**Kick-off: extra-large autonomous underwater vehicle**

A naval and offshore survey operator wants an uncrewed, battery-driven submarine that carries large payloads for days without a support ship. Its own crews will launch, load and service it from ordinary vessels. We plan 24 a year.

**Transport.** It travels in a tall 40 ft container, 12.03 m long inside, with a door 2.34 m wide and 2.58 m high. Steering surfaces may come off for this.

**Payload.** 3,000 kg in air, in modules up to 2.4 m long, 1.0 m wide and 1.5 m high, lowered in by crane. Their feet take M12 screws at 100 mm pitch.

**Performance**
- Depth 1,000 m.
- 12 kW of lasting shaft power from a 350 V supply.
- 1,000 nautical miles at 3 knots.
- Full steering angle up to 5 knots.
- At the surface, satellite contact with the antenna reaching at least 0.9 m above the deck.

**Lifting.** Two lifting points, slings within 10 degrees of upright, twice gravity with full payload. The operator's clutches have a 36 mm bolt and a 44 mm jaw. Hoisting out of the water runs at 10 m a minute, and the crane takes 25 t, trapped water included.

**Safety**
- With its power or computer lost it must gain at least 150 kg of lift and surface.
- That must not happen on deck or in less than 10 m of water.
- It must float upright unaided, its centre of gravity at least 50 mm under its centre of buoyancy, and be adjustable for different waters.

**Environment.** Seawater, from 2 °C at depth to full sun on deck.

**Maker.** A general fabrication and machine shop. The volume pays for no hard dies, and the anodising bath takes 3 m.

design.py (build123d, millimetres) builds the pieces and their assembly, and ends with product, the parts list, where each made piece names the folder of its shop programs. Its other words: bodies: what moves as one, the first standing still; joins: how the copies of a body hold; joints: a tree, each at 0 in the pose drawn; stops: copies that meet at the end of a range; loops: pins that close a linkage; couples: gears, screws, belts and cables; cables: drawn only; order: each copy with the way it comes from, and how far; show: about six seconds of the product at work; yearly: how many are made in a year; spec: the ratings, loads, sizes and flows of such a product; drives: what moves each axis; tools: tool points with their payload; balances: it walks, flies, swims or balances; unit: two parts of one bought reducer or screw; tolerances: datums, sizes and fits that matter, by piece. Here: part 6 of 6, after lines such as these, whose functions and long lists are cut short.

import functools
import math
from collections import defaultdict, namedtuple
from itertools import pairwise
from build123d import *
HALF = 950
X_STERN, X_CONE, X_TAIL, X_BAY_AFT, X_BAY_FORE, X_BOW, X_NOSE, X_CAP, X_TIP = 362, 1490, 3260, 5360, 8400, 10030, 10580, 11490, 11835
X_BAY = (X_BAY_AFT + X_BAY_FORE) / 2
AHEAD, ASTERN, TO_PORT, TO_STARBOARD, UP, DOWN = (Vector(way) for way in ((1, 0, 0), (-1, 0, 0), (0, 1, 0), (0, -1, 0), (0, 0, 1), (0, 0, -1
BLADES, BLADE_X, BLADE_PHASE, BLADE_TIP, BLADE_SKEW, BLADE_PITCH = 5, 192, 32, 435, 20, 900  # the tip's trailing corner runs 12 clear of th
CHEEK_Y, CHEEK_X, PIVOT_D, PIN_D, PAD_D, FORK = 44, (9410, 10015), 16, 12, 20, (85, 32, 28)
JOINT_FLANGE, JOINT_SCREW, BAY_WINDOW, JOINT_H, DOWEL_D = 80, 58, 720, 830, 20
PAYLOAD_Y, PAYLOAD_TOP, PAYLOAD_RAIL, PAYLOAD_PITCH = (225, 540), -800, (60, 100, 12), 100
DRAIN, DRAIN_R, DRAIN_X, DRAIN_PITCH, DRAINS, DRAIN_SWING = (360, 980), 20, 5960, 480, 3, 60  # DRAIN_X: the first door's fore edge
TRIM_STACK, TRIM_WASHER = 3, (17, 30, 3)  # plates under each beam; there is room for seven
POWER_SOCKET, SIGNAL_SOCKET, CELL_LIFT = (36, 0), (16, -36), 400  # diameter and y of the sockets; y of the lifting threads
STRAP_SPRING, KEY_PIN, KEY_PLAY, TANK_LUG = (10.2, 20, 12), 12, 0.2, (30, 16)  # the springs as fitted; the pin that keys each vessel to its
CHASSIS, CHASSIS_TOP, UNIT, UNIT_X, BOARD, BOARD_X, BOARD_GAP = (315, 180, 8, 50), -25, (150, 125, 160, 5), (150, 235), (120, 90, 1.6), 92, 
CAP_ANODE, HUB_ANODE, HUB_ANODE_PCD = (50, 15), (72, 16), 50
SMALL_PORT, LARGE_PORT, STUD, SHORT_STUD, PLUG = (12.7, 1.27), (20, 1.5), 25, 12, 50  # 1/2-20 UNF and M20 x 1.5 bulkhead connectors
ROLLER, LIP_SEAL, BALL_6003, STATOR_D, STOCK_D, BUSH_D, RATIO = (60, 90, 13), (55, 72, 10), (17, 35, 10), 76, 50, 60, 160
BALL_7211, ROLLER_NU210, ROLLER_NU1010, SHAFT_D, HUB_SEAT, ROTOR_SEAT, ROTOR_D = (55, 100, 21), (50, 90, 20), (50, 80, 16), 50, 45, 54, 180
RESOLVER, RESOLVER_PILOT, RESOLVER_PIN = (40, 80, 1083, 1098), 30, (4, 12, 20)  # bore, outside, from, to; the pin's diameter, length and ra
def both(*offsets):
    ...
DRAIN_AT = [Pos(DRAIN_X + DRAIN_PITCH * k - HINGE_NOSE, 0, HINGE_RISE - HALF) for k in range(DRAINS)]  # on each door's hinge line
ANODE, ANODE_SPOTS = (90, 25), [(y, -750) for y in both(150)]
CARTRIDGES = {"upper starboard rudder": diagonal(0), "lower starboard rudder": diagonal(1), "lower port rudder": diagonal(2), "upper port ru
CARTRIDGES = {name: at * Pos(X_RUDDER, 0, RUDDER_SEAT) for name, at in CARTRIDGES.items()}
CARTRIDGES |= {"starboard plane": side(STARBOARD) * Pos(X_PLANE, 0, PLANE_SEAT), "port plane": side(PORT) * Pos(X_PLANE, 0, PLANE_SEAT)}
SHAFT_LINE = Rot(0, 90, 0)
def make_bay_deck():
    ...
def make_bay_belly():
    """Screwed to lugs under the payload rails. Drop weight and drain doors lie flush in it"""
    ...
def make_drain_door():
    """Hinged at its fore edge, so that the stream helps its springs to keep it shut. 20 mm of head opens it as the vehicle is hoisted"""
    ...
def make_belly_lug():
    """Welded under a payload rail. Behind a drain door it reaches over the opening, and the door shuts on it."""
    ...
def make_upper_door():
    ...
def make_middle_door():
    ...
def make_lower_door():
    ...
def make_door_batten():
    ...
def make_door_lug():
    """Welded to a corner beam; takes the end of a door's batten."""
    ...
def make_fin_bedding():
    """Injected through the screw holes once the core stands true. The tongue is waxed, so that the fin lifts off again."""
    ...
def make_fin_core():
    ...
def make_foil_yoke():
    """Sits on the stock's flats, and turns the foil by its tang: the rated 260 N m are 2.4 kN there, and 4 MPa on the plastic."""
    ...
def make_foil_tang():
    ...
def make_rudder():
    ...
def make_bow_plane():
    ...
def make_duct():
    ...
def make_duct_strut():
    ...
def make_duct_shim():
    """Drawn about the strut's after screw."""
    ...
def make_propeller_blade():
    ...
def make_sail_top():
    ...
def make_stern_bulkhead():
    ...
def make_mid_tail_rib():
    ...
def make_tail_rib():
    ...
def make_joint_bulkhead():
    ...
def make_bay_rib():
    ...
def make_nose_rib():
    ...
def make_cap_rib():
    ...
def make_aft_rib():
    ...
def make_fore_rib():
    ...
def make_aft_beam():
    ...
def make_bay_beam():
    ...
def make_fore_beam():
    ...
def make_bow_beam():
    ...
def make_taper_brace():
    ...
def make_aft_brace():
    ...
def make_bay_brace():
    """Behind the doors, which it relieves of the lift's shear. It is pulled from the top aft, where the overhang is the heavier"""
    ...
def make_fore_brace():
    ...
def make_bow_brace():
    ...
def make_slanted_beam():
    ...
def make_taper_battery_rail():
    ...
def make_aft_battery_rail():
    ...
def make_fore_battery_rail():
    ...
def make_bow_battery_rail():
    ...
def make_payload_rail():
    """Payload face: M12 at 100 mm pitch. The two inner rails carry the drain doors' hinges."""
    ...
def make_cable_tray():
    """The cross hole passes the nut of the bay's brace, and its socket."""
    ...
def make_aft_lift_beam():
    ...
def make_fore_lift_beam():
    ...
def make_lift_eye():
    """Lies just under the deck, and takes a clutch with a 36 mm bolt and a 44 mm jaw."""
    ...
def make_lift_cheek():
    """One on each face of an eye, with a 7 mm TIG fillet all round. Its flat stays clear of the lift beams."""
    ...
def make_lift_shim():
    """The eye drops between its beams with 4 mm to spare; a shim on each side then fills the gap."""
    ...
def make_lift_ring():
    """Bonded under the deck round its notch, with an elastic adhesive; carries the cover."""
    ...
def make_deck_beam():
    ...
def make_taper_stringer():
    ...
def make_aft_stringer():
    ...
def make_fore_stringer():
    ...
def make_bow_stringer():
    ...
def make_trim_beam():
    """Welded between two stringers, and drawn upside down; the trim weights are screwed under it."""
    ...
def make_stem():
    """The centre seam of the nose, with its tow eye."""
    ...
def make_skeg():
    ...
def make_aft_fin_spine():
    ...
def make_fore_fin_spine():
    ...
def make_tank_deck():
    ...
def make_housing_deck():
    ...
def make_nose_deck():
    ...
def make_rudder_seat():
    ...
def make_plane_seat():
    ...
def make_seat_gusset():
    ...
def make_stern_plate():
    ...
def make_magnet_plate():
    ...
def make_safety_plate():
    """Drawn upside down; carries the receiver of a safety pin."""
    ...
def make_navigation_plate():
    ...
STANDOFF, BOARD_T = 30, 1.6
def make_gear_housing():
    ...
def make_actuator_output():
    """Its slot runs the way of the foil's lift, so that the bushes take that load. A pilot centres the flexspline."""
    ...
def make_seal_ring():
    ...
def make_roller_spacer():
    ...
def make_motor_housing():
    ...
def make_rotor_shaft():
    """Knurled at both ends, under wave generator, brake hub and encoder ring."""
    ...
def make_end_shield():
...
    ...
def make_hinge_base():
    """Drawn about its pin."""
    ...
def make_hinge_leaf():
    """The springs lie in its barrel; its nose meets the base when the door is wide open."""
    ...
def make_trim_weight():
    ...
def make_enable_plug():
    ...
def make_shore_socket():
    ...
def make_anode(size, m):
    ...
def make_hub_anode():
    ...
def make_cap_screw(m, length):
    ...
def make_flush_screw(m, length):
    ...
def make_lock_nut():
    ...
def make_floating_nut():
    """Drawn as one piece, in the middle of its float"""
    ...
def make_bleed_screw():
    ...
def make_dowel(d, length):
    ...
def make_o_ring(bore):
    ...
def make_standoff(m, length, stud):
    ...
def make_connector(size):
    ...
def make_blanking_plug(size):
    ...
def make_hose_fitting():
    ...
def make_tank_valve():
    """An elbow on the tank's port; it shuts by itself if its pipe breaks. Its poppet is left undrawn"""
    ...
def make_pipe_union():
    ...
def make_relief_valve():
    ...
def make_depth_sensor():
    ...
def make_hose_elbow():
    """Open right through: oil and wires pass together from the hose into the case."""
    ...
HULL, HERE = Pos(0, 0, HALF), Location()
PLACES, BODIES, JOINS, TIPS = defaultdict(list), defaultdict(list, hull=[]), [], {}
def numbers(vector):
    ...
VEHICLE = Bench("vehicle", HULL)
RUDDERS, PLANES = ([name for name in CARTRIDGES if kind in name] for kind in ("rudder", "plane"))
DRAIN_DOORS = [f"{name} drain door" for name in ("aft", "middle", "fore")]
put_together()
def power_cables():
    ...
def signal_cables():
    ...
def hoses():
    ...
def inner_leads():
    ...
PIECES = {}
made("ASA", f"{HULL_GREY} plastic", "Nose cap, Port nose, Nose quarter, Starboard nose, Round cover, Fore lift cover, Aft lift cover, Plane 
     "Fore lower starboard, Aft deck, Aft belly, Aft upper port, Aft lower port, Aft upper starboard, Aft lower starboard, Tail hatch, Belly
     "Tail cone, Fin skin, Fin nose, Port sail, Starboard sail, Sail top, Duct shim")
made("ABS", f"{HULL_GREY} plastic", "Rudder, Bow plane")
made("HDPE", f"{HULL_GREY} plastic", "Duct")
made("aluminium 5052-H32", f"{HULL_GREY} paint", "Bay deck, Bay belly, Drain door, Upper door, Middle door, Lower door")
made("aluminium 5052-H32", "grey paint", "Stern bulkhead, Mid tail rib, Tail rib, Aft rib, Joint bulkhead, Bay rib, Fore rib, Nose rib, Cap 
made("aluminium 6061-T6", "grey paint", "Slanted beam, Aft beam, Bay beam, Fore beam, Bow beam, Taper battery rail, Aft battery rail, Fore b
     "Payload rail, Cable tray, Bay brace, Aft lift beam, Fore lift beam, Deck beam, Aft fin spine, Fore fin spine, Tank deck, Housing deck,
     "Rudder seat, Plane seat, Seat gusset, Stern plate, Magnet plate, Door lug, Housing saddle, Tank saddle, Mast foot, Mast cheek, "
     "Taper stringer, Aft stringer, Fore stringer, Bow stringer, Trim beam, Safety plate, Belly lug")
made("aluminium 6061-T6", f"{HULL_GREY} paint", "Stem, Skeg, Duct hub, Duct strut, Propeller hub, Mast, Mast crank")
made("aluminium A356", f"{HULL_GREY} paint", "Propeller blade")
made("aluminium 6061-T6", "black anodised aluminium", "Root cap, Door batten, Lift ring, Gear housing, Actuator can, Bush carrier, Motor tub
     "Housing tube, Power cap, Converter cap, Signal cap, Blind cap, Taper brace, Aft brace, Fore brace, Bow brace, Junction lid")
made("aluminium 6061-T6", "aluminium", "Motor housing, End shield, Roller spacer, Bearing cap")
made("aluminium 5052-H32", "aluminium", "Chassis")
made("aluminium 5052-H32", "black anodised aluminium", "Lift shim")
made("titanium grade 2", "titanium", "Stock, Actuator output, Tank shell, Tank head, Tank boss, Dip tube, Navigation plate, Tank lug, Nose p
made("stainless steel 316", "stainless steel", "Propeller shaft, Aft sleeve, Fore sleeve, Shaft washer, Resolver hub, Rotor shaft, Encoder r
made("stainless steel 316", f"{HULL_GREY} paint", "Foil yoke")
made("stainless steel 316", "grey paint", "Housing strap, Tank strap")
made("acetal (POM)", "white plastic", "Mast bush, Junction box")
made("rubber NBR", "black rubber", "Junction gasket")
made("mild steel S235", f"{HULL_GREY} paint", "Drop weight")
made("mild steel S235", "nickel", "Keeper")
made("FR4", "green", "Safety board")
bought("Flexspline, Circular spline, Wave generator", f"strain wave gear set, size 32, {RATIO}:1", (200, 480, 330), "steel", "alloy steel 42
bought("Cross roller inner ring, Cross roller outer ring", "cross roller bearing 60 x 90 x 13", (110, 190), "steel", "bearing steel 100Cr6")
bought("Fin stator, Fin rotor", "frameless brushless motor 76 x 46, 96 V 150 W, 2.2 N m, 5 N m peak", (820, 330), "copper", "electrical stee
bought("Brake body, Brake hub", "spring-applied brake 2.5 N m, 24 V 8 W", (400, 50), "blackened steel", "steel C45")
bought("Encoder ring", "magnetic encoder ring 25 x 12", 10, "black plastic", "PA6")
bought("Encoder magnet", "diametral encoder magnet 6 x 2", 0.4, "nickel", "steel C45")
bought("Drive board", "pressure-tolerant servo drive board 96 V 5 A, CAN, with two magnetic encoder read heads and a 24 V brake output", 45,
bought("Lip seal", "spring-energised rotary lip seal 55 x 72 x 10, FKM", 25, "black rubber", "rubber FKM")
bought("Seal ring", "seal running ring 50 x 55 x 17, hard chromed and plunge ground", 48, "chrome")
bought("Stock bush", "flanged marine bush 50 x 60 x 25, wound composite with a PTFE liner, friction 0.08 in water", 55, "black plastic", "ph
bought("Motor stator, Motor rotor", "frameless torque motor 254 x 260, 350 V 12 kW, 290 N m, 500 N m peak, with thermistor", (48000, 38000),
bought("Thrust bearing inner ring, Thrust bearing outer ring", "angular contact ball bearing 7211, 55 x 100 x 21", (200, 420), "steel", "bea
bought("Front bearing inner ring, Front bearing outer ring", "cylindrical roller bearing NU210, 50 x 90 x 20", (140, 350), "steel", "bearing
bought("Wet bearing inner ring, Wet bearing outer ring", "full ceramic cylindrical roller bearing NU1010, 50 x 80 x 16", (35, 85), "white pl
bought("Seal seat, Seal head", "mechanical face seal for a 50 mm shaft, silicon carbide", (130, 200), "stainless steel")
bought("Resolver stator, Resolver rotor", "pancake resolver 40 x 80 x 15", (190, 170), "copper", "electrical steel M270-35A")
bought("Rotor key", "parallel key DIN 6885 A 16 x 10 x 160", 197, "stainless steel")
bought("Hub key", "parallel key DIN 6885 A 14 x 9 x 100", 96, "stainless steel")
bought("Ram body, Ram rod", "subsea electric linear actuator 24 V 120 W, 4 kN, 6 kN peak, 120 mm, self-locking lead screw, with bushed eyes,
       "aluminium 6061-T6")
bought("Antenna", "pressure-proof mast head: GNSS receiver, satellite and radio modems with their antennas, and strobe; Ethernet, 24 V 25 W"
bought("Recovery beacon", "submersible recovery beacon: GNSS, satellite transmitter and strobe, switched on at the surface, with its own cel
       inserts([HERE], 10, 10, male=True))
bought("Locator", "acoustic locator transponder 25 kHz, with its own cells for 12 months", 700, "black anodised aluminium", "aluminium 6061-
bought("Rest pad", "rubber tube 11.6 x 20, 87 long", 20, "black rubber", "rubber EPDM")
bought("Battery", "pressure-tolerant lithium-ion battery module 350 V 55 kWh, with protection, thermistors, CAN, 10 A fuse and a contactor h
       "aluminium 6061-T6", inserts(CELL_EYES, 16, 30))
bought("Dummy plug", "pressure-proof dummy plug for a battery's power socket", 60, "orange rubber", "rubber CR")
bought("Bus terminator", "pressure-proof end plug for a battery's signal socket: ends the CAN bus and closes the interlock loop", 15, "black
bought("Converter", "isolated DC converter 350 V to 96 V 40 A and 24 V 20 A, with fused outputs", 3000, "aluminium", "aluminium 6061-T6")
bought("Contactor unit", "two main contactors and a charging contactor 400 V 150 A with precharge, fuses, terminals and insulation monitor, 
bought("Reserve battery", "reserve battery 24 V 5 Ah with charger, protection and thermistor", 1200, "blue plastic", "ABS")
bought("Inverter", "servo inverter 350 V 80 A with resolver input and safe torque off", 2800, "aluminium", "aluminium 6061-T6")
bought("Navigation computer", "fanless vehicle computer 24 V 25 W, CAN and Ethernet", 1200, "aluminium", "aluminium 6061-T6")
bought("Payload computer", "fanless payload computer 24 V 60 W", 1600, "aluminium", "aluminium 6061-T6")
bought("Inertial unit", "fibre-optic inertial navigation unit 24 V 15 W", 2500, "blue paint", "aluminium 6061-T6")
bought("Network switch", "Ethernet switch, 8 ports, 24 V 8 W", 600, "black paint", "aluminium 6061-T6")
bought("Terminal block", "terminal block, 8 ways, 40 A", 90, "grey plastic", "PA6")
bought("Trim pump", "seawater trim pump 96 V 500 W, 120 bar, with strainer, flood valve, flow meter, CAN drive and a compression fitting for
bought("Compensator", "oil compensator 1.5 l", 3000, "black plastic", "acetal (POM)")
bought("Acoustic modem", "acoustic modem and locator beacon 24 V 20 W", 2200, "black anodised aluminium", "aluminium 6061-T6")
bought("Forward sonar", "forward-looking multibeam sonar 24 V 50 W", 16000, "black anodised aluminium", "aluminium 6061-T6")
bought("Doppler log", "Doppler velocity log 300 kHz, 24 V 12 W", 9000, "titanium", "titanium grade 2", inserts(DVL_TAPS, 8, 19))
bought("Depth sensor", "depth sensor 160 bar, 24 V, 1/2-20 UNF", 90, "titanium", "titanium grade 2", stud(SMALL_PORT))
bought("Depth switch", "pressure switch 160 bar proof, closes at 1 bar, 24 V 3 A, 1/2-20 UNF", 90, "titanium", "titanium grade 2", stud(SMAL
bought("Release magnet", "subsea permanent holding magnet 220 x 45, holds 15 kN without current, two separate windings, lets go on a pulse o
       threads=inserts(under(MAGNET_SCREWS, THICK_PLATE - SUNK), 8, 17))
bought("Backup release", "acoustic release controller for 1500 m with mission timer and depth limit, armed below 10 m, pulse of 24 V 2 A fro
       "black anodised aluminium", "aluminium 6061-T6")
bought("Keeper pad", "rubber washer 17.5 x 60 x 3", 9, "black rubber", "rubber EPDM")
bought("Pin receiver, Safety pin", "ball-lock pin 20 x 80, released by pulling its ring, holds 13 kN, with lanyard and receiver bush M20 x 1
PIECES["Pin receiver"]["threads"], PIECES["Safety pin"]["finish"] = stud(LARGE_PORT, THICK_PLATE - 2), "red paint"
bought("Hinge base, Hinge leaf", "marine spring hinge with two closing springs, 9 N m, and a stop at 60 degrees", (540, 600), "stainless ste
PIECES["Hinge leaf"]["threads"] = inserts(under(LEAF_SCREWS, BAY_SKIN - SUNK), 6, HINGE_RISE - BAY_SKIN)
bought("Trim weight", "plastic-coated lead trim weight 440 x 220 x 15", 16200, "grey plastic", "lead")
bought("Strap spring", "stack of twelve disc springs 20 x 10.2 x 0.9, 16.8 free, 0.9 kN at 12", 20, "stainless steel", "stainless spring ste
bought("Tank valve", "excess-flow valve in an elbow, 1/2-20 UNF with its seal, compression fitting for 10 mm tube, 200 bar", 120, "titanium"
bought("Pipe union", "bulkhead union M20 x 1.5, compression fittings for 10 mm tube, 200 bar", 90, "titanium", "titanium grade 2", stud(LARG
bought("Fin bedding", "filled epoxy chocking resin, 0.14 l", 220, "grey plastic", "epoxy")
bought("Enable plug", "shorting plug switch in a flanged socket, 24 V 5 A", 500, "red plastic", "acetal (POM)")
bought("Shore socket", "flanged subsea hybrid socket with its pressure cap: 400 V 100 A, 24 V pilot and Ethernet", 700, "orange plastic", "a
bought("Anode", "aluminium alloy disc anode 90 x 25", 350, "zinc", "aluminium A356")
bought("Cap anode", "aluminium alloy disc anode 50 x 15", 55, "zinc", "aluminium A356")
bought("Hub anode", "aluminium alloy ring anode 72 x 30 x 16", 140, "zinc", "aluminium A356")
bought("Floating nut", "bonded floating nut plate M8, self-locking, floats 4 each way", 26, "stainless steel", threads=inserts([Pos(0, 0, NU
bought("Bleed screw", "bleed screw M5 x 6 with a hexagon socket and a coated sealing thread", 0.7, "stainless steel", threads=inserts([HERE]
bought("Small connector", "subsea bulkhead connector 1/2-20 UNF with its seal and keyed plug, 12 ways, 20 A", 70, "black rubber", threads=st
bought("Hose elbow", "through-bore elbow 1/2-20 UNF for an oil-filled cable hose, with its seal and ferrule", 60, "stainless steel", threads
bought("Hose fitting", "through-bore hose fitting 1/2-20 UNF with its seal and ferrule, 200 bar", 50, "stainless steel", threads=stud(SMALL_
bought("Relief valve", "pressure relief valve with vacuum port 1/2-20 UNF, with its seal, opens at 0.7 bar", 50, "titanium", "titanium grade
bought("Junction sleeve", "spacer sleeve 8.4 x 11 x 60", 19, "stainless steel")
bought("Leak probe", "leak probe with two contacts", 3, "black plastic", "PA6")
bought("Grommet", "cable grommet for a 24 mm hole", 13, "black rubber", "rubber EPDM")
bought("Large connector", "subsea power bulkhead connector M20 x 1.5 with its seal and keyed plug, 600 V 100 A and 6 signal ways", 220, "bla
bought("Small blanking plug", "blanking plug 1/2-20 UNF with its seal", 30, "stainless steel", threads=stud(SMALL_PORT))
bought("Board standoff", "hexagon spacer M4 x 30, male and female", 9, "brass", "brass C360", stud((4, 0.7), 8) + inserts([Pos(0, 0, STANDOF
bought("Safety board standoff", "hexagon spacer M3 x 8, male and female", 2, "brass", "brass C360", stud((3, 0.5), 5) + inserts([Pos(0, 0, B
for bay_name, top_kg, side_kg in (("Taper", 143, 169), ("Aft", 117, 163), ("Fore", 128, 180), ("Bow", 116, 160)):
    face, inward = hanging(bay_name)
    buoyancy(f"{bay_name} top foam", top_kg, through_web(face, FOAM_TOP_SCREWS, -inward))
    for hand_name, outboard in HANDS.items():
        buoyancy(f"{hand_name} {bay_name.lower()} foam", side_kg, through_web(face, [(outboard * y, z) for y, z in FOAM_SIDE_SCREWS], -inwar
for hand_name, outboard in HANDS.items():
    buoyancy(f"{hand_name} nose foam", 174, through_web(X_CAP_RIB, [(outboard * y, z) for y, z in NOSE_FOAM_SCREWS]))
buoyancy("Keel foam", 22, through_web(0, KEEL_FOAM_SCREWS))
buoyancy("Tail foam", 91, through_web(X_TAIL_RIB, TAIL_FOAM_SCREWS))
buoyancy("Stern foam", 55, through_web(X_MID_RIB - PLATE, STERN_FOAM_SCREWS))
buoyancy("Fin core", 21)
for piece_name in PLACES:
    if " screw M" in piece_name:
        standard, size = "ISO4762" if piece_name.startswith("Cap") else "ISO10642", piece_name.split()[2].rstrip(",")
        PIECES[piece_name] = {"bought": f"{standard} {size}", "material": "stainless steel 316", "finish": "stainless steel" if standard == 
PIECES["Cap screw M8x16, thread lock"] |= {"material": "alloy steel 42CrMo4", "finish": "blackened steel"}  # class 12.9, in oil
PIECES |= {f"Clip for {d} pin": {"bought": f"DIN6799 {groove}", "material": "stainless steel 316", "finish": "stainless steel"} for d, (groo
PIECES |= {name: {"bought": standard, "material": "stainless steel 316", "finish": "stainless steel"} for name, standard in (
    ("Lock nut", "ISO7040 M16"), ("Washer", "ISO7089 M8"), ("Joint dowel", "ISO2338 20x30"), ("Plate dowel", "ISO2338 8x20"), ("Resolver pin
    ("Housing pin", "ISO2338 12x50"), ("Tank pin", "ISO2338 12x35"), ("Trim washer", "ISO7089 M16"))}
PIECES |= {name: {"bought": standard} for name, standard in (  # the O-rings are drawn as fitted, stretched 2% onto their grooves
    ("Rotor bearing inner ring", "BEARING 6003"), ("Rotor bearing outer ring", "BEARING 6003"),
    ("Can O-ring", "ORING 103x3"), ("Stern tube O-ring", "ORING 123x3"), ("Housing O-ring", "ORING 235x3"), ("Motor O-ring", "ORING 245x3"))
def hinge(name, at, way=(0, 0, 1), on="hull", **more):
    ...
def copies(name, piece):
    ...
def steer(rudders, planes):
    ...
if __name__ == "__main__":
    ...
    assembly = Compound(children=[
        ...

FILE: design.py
        *copies("Sail top", make_sail_top()),  # Sail top
        *copies("Rudder", make_rudder()),  # Rudder
        *copies("Bow plane", make_bow_plane()),  # Bow plane
        *copies("Duct", make_duct()),  # Duct
        *copies("Bay deck", make_bay_deck()),  # Bay deck
        *copies("Bay belly", make_bay_belly()),  # Bay belly
        *copies("Upper door", make_upper_door()),  # Upper door
        *copies("Middle door", make_middle_door()),  # Middle door
        *copies("Lower door", make_lower_door()),  # Lower door
        *copies("Stern bulkhead", make_stern_bulkhead()),  # Stern bulkhead
        *copies("Mid tail rib", make_mid_tail_rib()),  # Mid tail rib
        *copies("Tail rib", make_tail_rib()),  # Tail rib
        *copies("Aft rib", make_aft_rib()),  # Aft rib
        *copies("Joint bulkhead", make_joint_bulkhead()),  # Joint bulkhead
        *copies("Bay rib", make_bay_rib()),  # Bay rib
        *copies("Fore rib", make_fore_rib()),  # Fore rib
        *copies("Nose rib", make_nose_rib()),  # Nose rib
        *copies("Cap rib", make_cap_rib()),  # Cap rib
        *copies("Slanted beam", make_slanted_beam()),  # Slanted beam
        *copies("Aft beam", make_aft_beam()),  # Aft beam
        *copies("Bay beam", make_bay_beam()),  # Bay beam
        *copies("Fore beam", make_fore_beam()),  # Fore beam
        *copies("Bow beam", make_bow_beam()),  # Bow beam
        *copies("Taper battery rail", make_taper_battery_rail()),  # Taper battery rail
        *copies("Aft battery rail", make_aft_battery_rail()),  # Aft battery rail
        *copies("Fore battery rail", make_fore_battery_rail()),  # Fore battery rail
        *copies("Bow battery rail", make_bow_battery_rail()),  # Bow battery rail
        *copies("Payload rail", make_payload_rail()),  # Payload rail
        *copies("Cable tray", make_cable_tray()),  # Cable tray
        *copies("Aft lift beam", make_aft_lift_beam()),  # Aft lift beam
        *copies("Fore lift beam", make_fore_lift_beam()),  # Fore lift beam
        *copies("Deck beam", make_deck_beam()),  # Deck beam
        *copies("Aft fin spine", make_aft_fin_spine()),  # Aft fin spine
        *copies("Fore fin spine", make_fore_fin_spine()),  # Fore fin spine
        *copies("Tank deck", make_tank_deck()),  # Tank deck
        *copies("Housing deck", make_housing_deck()),  # Housing deck
        *copies("Nose deck", make_nose_deck()),  # Nose deck
        *copies("Rudder seat", make_rudder_seat()),  # Rudder seat
        *copies("Plane seat", make_plane_seat()),  # Plane seat
        *copies("Seat gusset", make_seat_gusset()),  # Seat gusset
        *copies("Stern plate", make_stern_plate()),  # Stern plate
        *copies("Magnet plate", make_magnet_plate()),  # Magnet plate
        *copies("Door lug", make_door_lug()),  # Door lug
        *copies("Housing saddle", make_housing_saddle()),  # Housing saddle
        *copies("Tank saddle", make_tank_saddle()),  # Tank saddle
        *copies("Mast foot", make_mast_foot()),  # Mast foot
        *copies("Mast cheek", make_mast_cheek()),  # Mast cheek
        *copies("Stem", make_stem()),  # Stem
        *copies("Skeg", make_skeg()),  # Skeg
        *copies("Duct hub", make_duct_hub()),  # Duct hub
        *copies("Duct strut", make_duct_strut()),  # Duct strut
        *copies("Propeller hub", make_propeller_hub()),  # Propeller hub
        *copies("Mast", make_mast()),  # Mast
        *copies("Mast crank", make_mast_crank()),  # Mast crank
        *copies("Propeller blade", make_propeller_blade()),  # Propeller blade
        *copies("Root cap", make_root_cap()),  # Root cap
        *copies("Door batten", make_door_batten()),  # Door batten
        *copies("Lift ring", make_lift_ring()),  # Lift ring
        *copies("Gear housing", make_gear_housing()),  # Gear housing
        *copies("Actuator can", make_actuator_can()),  # Actuator can
        *copies("Bush carrier", make_bush_carrier()),  # Bush carrier
        *copies("Motor tube", make_motor_tube()),  # Motor tube
        *copies("Front cover", make_front_cover()),  # Front cover
        *copies("Aft cover", make_aft_cover()),  # Aft cover
        *copies("Stern tube", make_stern_tube()),  # Stern tube
        *copies("Housing tube", make_housing_tube()),  # Housing tube
        *copies("Power cap", make_power_cap()),  # Power cap
        *copies("Converter cap", make_converter_cap()),  # Converter cap
        *copies("Signal cap", make_signal_cap()),  # Signal cap
        *copies("Blind cap", make_blind_cap()),  # Blind cap
        *copies("Taper brace", make_taper_brace()),  # Taper brace
        *copies("Aft brace", make_aft_brace()),  # Aft brace
        *copies("Bay brace", make_bay_brace()),  # Bay brace
        *copies("Fore brace", make_fore_brace()),  # Fore brace
        *copies("Bow brace", make_bow_brace()),  # Bow brace
        *copies("Motor housing", make_motor_housing()),  # Motor housing
        *copies("End shield", make_end_shield()),  # End shield
        *copies("Roller spacer", make_roller_spacer()),  # Roller spacer
        *copies("Chassis", make_chassis()),  # Chassis
        *copies("Stock", make_stock()),  # Stock
        *copies("Actuator output", make_actuator_output()),  # Actuator output
        *copies("Tank shell", make_tank_shell()),  # Tank shell
        *copies("Tank head", make_tank_head()),  # Tank head
        *copies("Tank boss", make_tank_boss()),  # Tank boss
        *copies("Dip tube", make_dip_tube()),  # Dip tube
        *copies("Navigation plate", make_navigation_plate()),  # Navigation plate
        *copies("Propeller shaft", make_propeller_shaft()),  # Propeller shaft
        *copies("Aft sleeve", make_aft_sleeve()),  # Aft sleeve
        *copies("Fore sleeve", make_fore_sleeve()),  # Fore sleeve
        *copies("Shaft washer", make_shaft_washer()),  # Shaft washer
        *copies("Resolver hub", make_resolver_hub()),  # Resolver hub
        *copies("Rotor shaft", make_rotor_shaft()),  # Rotor shaft
        *copies("Encoder rod", make_encoder_rod()),  # Encoder rod
        *copies("Lift eye", make_lift_eye()),  # Lift eye
        *copies("Lift cheek", make_lift_cheek()),  # Lift cheek
        *copies("Housing strap", make_housing_strap()),  # Housing strap
        *copies("Tank strap", make_tank_strap()),  # Tank strap
        *copies("Pivot pin", make_pivot_pin()),  # Pivot pin
        *copies("Ram pin", make_ram_pin()),  # Ram pin
        *copies("Crank pin", make_crank_pin()),  # Crank pin
        *copies("Stock bush", make_stock_bush()),  # Stock bush
        *copies("Duct shim", make_duct_shim()),  # Duct shim
        *copies("Mast bush", make_mast_bush()),  # Mast bush
        *copies("Junction box", make_junction_box()),  # Junction box
        *copies("Junction lid", make_junction_lid()),  # Junction lid
        *copies("Junction gasket", make_junction_gasket()),  # Junction gasket
        *copies("Drop weight", make_drop_weight()),  # Drop weight
        *copies("Drain door", make_drain_door()),  # Drain door
        *copies("Taper stringer", make_taper_stringer()),  # Taper stringer
        *copies("Aft stringer", make_aft_stringer()),  # Aft stringer
        *copies("Fore stringer", make_fore_stringer()),  # Fore stringer
        *copies("Bow stringer", make_bow_stringer()),  # Bow stringer
        *copies("Trim beam", make_trim_beam()),  # Trim beam
        *copies("Safety plate", make_safety_plate()),  # Safety plate
        *copies("Belly lug", make_belly_lug()),  # Belly lug
        *copies("Lift shim", make_lift_shim()),  # Lift shim
        *copies("Bearing cap", make_bearing_cap()),  # Bearing cap
        *copies("Foil yoke", make_foil_yoke()),  # Foil yoke
        *copies("Foil tang", make_foil_tang()),  # Foil tang
        *copies("Tank lug", make_tank_lug()),  # Tank lug
        *copies("Nose pipe", make_nose_pipe()),  # Nose pipe
        *copies("Stern tank pipe", make_stern_tank_pipe()),  # Stern tank pipe
        *copies("Stern pump pipe", make_stern_pump_pipe()),  # Stern pump pipe
        *copies("Keeper", make_keeper()),  # Keeper
        *copies("Safety board", make_safety_board()),  # Safety board
        *copies("Flexspline", make_flexspline()),  # Flexspline
        *copies("Circular spline", make_circular_spline()),  # Circular spline
        *copies("Wave generator", make_wave_generator()),  # Wave generator
        *copies("Cross roller inner ring", make_inner_ring(ROLLER)),  # Cross roller inner ring
        *copies("Cross roller outer ring", make_outer_ring(ROLLER)),  # Cross roller outer ring
        *copies("Fin stator", make_fin_stator()),  # Fin stator
        *copies("Fin rotor", make_fin_rotor()),  # Fin rotor
        *copies("Brake body", make_brake_body()),  # Brake body
        *copies("Brake hub", make_brake_hub()),  # Brake hub
        *copies("Encoder ring", make_encoder_ring()),  # Encoder ring
        *copies("Encoder magnet", make_encoder_magnet()),  # Encoder magnet
        *copies("Drive board", make_drive_board()),  # Drive board
        *copies("Lip seal", make_lip_seal()),  # Lip seal
        *copies("Seal ring", make_seal_ring()),  # Seal ring
        *copies("Motor stator", make_motor_stator()),  # Motor stator
        *copies("Motor rotor", make_motor_rotor()),  # Motor rotor
        *copies("Thrust bearing inner ring", make_inner_ring(BALL_7211)),  # Thrust bearing inner ring
        *copies("Thrust bearing outer ring", make_outer_ring(BALL_7211)),  # Thrust bearing outer ring
        *copies("Front bearing inner ring", make_front_inner_ring()),  # Front bearing inner ring
        *copies("Front bearing outer ring", make_front_outer_ring()),  # Front bearing outer ring
        *copies("Wet bearing inner ring", make_inner_ring(ROLLER_NU1010)),  # Wet bearing inner ring
        *copies("Wet bearing outer ring", make_outer_ring(ROLLER_NU1010)),  # Wet bearing outer ring
        *copies("Seal seat", make_seal_seat()),  # Seal seat
        *copies("Seal head", make_seal_head()),  # Seal head
        *copies("Resolver stator", make_resolver_stator()),  # Resolver stator
        *copies("Resolver rotor", make_resolver_rotor()),  # Resolver rotor
        *copies("Rotor key", make_key(*KEYS[0])),  # Rotor key
        *copies("Hub key", make_key(*KEYS[1])),  # Hub key
        *copies("Ram body", make_ram_body()),  # Ram body
        *copies("Ram rod", make_ram_rod()),  # Ram rod
        *copies("Antenna", make_antenna()),  # Antenna
        *copies("Recovery beacon", make_recovery_beacon()),  # Recovery beacon
        *copies("Locator", make_locator()),  # Locator
        *copies("Rest pad", make_rest_pad()),  # Rest pad
        *copies("Battery", make_battery()),  # Battery
        *copies("Dummy plug", make_socket_cap(POWER_SOCKET[0])),  # Dummy plug
        *copies("Bus terminator", make_socket_cap(SIGNAL_SOCKET[0])),  # Bus terminator
        *copies("Converter", make_electronics("Converter")),  # Converter
        *copies("Contactor unit", make_electronics("Contactor unit")),  # Contactor unit
        *copies("Reserve battery", make_electronics("Reserve battery")),  # Reserve battery
        *copies("Inverter", make_electronics("Inverter")),  # Inverter
        *copies("Navigation computer", make_electronics("Navigation computer")),  # Navigation computer
        *copies("Payload computer", make_electronics("Payload computer")),  # Payload computer
        *copies("Inertial unit", make_electronics("Inertial unit")),  # Inertial unit
        *copies("Network switch", make_electronics("Network switch")),  # Network switch
        *copies("Terminal block", make_terminal_block()),  # Terminal block
        *copies("Trim pump", make_trim_pump()),  # Trim pump
        *copies("Compensator", make_compensator()),  # Compensator
        *copies("Acoustic modem", make_acoustic_modem()),  # Acoustic modem
        *copies("Forward sonar", make_forward_sonar()),  # Forward sonar
        *copies("Doppler log", make_doppler_log()),  # Doppler log
        *copies("Depth sensor", make_depth_sensor()),  # Depth sensor
        *copies("Depth switch", make_depth_sensor()),  # Depth switch
        *copies("Release magnet", make_release_magnet()),  # Release magnet
        *copies("Backup release", make_backup_release()),  # Backup release
        *copies("Keeper pad", make_keeper_pad()),  # Keeper pad
        *copies("Pin receiver", make_pin_receiver()),  # Pin receiver
        *copies("Safety pin", make_safety_pin()),  # Safety pin
        *copies("Hinge base", make_hinge_base()),  # Hinge base
        *copies("Hinge leaf", make_hinge_leaf()),  # Hinge leaf
        *copies("Trim weight", make_trim_weight()),  # Trim weight
        *copies("Strap spring", make_strap_spring()),  # Strap spring
        *copies("Tank valve", make_tank_valve()),  # Tank valve
        *copies("Pipe union", make_pipe_union()),  # Pipe union
        *copies("Fin bedding", make_fin_bedding()),  # Fin bedding
        *copies("Enable plug", make_enable_plug()),  # Enable plug

        *copies("Shore socket", make_shore_socket()),  # Shore socket
        *copies("Anode", make_anode(ANODE, 10)),  # Anode
        *copies("Cap anode", make_anode(CAP_ANODE, 6)),  # Cap anode
        *copies("Hub anode", make_hub_anode()),  # Hub anode
        *copies("Floating nut", make_floating_nut()),  # Floating nut
        *copies("Bleed screw", make_bleed_screw()),  # Bleed screw
        *copies("Small connector", make_connector(SMALL_PORT)),  # Small connector
        *copies("Hose elbow", make_hose_elbow()),  # Hose elbow
        *copies("Hose fitting", make_hose_fitting()),  # Hose fitting
        *copies("Relief valve", make_relief_valve()),  # Relief valve
        *copies("Junction sleeve", make_junction_sleeve()),  # Junction sleeve
        *copies("Leak probe", make_leak_probe()),  # Leak probe
        *copies("Grommet", make_grommet()),  # Grommet
        *copies("Large connector", make_connector(LARGE_PORT)),  # Large connector
        *copies("Small blanking plug", make_blanking_plug(SMALL_PORT)),  # Small blanking plug
        *copies("Board standoff", make_standoff(4, STANDOFF, 8)),  # Board standoff
        *copies("Safety board standoff", make_standoff(3, BOARD_GAP, 5)),  # Safety board standoff
        *copies("Taper top foam", make_top_foam("Taper")),  # Taper top foam
        *copies("Port taper foam", make_side_foam("Taper", 1)),  # Port taper foam
        *copies("Starboard taper foam", make_side_foam("Taper", -1)),  # Starboard taper foam
        *copies("Aft top foam", make_top_foam("Aft")),  # Aft top foam
        *copies("Port aft foam", make_side_foam("Aft", 1)),  # Port aft foam
        *copies("Starboard aft foam", make_side_foam("Aft", -1)),  # Starboard aft foam
        *copies("Fore top foam", make_top_foam("Fore")),  # Fore top foam
        *copies("Port fore foam", make_side_foam("Fore", 1)),  # Port fore foam
        *copies("Starboard fore foam", make_side_foam("Fore", -1)),  # Starboard fore foam
        *copies("Bow top foam", make_top_foam("Bow")),  # Bow top foam
        *copies("Port bow foam", make_side_foam("Bow", 1)),  # Port bow foam
        *copies("Starboard bow foam", make_side_foam("Bow", -1)),  # Starboard bow foam
        *copies("Port nose foam", make_port_nose_foam()),  # Port nose foam
        *copies("Starboard nose foam", make_starboard_nose_foam()),  # Starboard nose foam
        *copies("Keel foam", make_keel_foam()),  # Keel foam
        *copies("Tail foam", make_tail_foam()),  # Tail foam
        *copies("Stern foam", make_stern_foam()),  # Stern foam
        *copies("Fin core", make_fin_core()),  # Fin core
        *copies("Cap screw M16x50", make_cap_screw(16, 50)),  # Cap screw M16x50
        *copies("Cap screw M16x70", make_cap_screw(16, 70)),  # Cap screw M16x70
        *copies("Cap screw M10x35", make_cap_screw(10, 35)),  # Cap screw M10x35
        *copies("Cap screw M10x40", make_cap_screw(10, 40)),  # Cap screw M10x40
        *copies("Cap screw M8x30, nylon patch", make_cap_screw(8, 30)),  # Cap screw M8x30, nylon patch
        *copies("Cap screw M5x25, nylon patch", make_cap_screw(5, 25)),  # Cap screw M5x25, nylon patch
        *copies("Flush screw M8x70", make_flush_screw(8, 70)),  # Flush screw M8x70
        *copies("Flush screw M6x40", make_flush_screw(6, 40)),  # Flush screw M6x40
        *copies("Cap screw M12x45", make_cap_screw(12, 45)),  # Cap screw M12x45
        *copies("Cap screw M8x16, thread lock", make_cap_screw(8, 16)),  # Cap screw M8x16, thread lock
        *copies("Cap screw M4x25", make_cap_screw(4, 25)),  # Cap screw M4x25
        *copies("Cap screw M4x30", make_cap_screw(4, 30)),  # Cap screw M4x30
        *copies("Cap screw M5x40", make_cap_screw(5, 40)),  # Cap screw M5x40
        *copies("Cap screw M4x8", make_cap_screw(4, 8)),  # Cap screw M4x8
        *copies("Cap screw M4x16", make_cap_screw(4, 16)),  # Cap screw M4x16
        *copies("Cap screw M8x40", make_cap_screw(8, 40)),  # Cap screw M8x40
        *copies("Cap screw M8x90", make_cap_screw(8, 90)),  # Cap screw M8x90
        *copies("Cap screw M10x20", make_cap_screw(10, 20)),  # Cap screw M10x20
        *copies("Cap screw M8x25, nylon patch", make_cap_screw(8, 25)),  # Cap screw M8x25, nylon patch
        *copies("Cap screw M16x70, nylon patch", make_cap_screw(16, 70)),  # Cap screw M16x70, nylon patch
        *copies("Cap screw M10x30, nylon patch", make_cap_screw(10, 30)),  # Cap screw M10x30, nylon patch
        *copies("Cap screw M10x40, nylon patch", make_cap_screw(10, 40)),  # Cap screw M10x40, nylon patch
        *copies("Cap screw M8x20, nylon patch", make_cap_screw(8, 20)),  # Cap screw M8x20, nylon patch
        *copies("Cap screw M5x20, thread lock", make_cap_screw(5, 20)),  # Cap screw M5x20, thread lock
        *copies("Flush screw M6x16, nylon patch", make_flush_screw(6, 16)),  # Flush screw M6x16, nylon patch
        *copies("Flush screw M16x50, nylon patch", make_flush_screw(16, 50)),  # Flush screw M16x50, nylon patch
        *copies("Cap screw M6x20", make_cap_screw(6, 20)),  # Cap screw M6x20
        *copies("Cap screw M5x12", make_cap_screw(5, 12)),  # Cap screw M5x12
        *copies("Cap screw M3x6", make_cap_screw(3, 6)),  # Cap screw M3x6
        *copies("Cap screw M10x25", make_cap_screw(10, 25)),  # Cap screw M10x25
        *copies("Cap screw M6x25", make_cap_screw(6, 25)),  # Cap screw M6x25
        *copies("Flush screw M8x35", make_flush_screw(8, 35)),  # Flush screw M8x35
        *copies("Cap screw M16x150", make_cap_screw(16, 150)),  # Cap screw M16x150
        *copies("Flush screw M8x25", make_flush_screw(8, 25)),  # Flush screw M8x25
        *copies("Flush screw M8x20", make_flush_screw(8, 20)),  # Flush screw M8x20
        *copies("Flush screw M8x50", make_flush_screw(8, 50)),  # Flush screw M8x50
        *copies("Flush screw M6x80", make_flush_screw(6, 80)),  # Flush screw M6x80
        *copies("Flush screw M10x30, nylon patch", make_flush_screw(10, 30)),  # Flush screw M10x30, nylon patch
        *copies("Flush screw M10x70", make_flush_screw(10, 70)),  # Flush screw M10x70
        *copies("Cap screw M16x45, thread lock", make_cap_screw(16, 45)),  # Cap screw M16x45, thread lock
        *copies("Cap screw M10x45", make_cap_screw(10, 45)),  # Cap screw M10x45
        *copies("Flush screw M5x20", make_flush_screw(5, 20)),  # Flush screw M5x20
        *copies("Flush screw M6x25", make_flush_screw(6, 25)),  # Flush screw M6x25
        *copies("Clip for 16 pin", make_clip(PIVOT_D)),  # Clip for 16 pin
        *copies("Clip for 12 pin", make_clip(PIN_D)),  # Clip for 12 pin
        *copies("Lock nut", make_lock_nut()),  # Lock nut
        *copies("Washer", make_washer()),  # Washer
        *copies("Joint dowel", make_dowel(DOWEL_D, 30)),  # Joint dowel
        *copies("Housing pin", make_dowel(KEY_PIN, 50)),  # Housing pin
        *copies("Tank pin", make_dowel(KEY_PIN, 35)),  # Tank pin
        *copies("Trim washer", make_washer(TRIM_WASHER)),  # Trim washer
        *copies("Plate dowel", make_dowel(8, 20)),  # Plate dowel
        *copies("Resolver pin", make_dowel(*RESOLVER_PIN[:2])),  # Resolver pin
        *copies("Rotor bearing inner ring", make_inner_ring(BALL_6003)),  # Rotor bearing inner ring
        *copies("Rotor bearing outer ring", make_outer_ring(BALL_6003)),  # Rotor bearing outer ring
        *copies("Can O-ring", make_o_ring(105)),  # Can O-ring
        *copies("Stern tube O-ring", make_o_ring(125)),  # Stern tube O-ring
        *copies("Housing O-ring", make_o_ring(239)),  # Housing O-ring
        *copies("Motor O-ring", make_o_ring(249)),  # Motor O-ring
    ])

product = {
    "name": "Extra-large autonomous underwater vehicle",
    "yearly": 24,
    "balances": True,
    "pieces": PIECES,
    "bodies": BODIES,
    "joins": JOINS,
    "joints": [*(hinge(name, at, range=both(30 if name in RUDDERS else 25)) for name, at in CARTRIDGES.items()),
               *(hinge(f"{name} rotor", at) for name, at in CARTRIDGES.items()),
               hinge("propeller", SHAFT_LINE * Pos(0, 0, BLADE_X)),
               hinge("mast", MAST_AT, TO_PORT, range=[0, 90]),
               *(hinge(name, at, TO_STARBOARD, range=[0, DRAIN_SWING], lifted=True, holds_by=[f"Hinge leaf-{2 * n}", f"Hinge base-{2 * n}"])
                 for n, (name, at) in enumerate(zip(DRAIN_DOORS, DRAIN_AT), 1)),
               hinge("ram", RAM_AT, TO_PORT),
               hinge("ram rod", RAM_AT, AHEAD, "ram") | {"type": "slide"}],
    "stops": [{"joint": name, "at": at, "between": pair} for n, name in enumerate(DRAIN_DOORS, 1)
              for at, pair in ((0, [f"Drain door-{n}", f"Belly lug-{n}"]), (DRAIN_SWING, [f"Hinge leaf-{2 * n}", f"Hinge base-{2 * n}"]))],
    "loops": [{"between": ["ram rod", "mast"], "at": numbers(HULL.position + MAST_AT.position + CRANK_EYE), "axis": [0, 1, 0]}],
    "couples": [{"follows": f"{name} rotor", "drive": name, "ratio": -RATIO, "between": [f"Wave generator-{n}", f"Flexspline-{n}"], "unit": True}
                for n, name in enumerate(CARTRIDGES, 1)],
    # 2.2 N m x 160 x 0.75 gives the rated torque; the peak is the gear's limit. With its bushes' friction a foil at full angle asks 9 N m x knots squared at most:
    # the rated torque at 5.4 knots and the peak at 7.3. Above 5.4 knots the controller holds full angle for seconds only, and above 7.3 gives less.
    "drives": [*({"joint": name, "by": [f"Fin stator-{n}", f"Fin rotor-{n}"], "rated": 260, "peak": 480, "speed": 20, "brake": True} for n, name in enumerate(CARTRIDGES, 1)),
               {"joint": "propeller", "by": ["Motor stator-1", "Motor rotor-1"], "rated": 290, "peak": 500, "speed": 2400},
               {"joint": "mast", "by": ["Ram body-1", "Ram rod-1"], "rated": 200, "peak": 300, "speed": 8, "brake": True}],  # its brake is a self-locking screw
    "tools": [{"on": "Payload rail-1", "at": [X_BAY, 0, HALF + PAYLOAD_TOP], "payload_kg": 3000}],  # in air; modules bring their own buoyancy, and lie on all four rails
    # 350 V, 180 A: two strings of nine battery modules in parallel. Each module's 10 A fuse keeps a string under the 100 A of its orange jumpers and cable, which lead to the
    #   contactor unit in the power housing. That feeds the converter, and by the link the inverter in the drive housing, whose phase cable (80 A) and resolver cable reach the motor.
    #   One signal cable runs through all modules with CAN and the interlock loop; with the loop dead their contactors are open, and no cable is live.
    # Shore socket in the aft deck: 350 V 100 A to the charging contactor, and Ethernet. Its 24 V pilot charges the reserve battery, and has a plug and a fuse of its own on the safety board.
    #   There it feeds the controller, the charging contactor and the modules' loop, and nothing else: diodes keep it from the main contactors and the inverter's enable, which only the
    #   enable plug supplies, and while the pilot is present a transistor holds their switch off.
    # 96 V, 40 A, from the converter: by the stern and bow feeds to the junction boxes, and from there with CAN through the oil-filled hoses to a keyed plug on each fin's drive board
    #   (5 A), which runs its motor and brake and reads both encoders; to the two trim pumps (6 A each); and by the payload feed to three module outlets.
    #   The hoses' fittings are open, so that each actuator shares the oil of its box and that box's compensator.
    # 24 V, 20 A, from the converter: by the nose feed, with Ethernet, CAN and the heartbeat, to the navigation housing (computer, inertial unit, depth sensors, and cables to log,
    #   modem and the mast head, which holds the radios), on by the link to the payload housing (computer, switch, sonar, payload data); by the bow box to the mast's ram (5 A).
    # 24 V, 2 A, from the reserve battery: the safety board, in two fused branches. One (0.75 A) runs through the enable plug. Putting the plug in starts the board; it closes the modules'
    #   loop (0.25 A fuse), the main contactors and the inverter's enable, and gives the computer two minutes to begin its heartbeat. Pulling it on deck leaves all dead and the reserve unloaded.
    #   The other (2 A) runs through the depth switch, inside the housing. Below 10 m it keeps the controller alive whatever befalls the wet wiring, and feeds the magnet's first winding
    #   (1.25 A), by the payload box. A leak at any of the four probes (by the control cable and the nose feed), a lost heartbeat or a lost enable cuts the drives and pulses that winding.
    #   The board's plugs are coded by series and number of ways: two are alike only where their pins carry the same.
    # 24 V, from the backup release's own cells, by a cable of its own: the magnet's second winding, on an acoustic command, past 1100 m, or when the mission's time has run out.
    # The drop weight hangs on a permanent magnet, at eight times its weight. Above 10 m neither path can let it go, and out of the water two safety pins hold it as well.
    # Recovery beacon and locator run on their own cells.
    "cables": power_cables() + signal_cables() + inner_leads() + hoses(),
    "tolerances": {"together": [["Joint bulkhead", "Bay rib"], ["Nose rib", "Navigation plate"], ["Taper brace", "Slanted beam"],
                                *([f"{name} brace", f"{name} beam"] for name in ("Aft", "Bay", "Fore", "Bow"))]},
    "order": VEHICLE.steps,
    "show": [{"move": {"mast": 90, "propeller": 240}, "seconds": 1.2},
             {"move": {"mast": 0, "propeller": 600, **steer((25, 25, -25, -25), 22)}, "seconds": 1.4},
             {"move": {"propeller": 1080, **steer((-25, -25, 25, 25), -22)}, "seconds": 1.3},
             {"move": {"propeller": 1440, **steer((28, -28, -28, 28), 0)}, "seconds": 1.1},
             {"move": {"propeller": 1800, **steer((0, 0, 0, 0), 0)}, "seconds": 1}],
    "spec": {"grams": 15000000,
             "size": [X_TIP, None, None], "volts": 350, "watts": 12000, "depth_m": 1000},
}
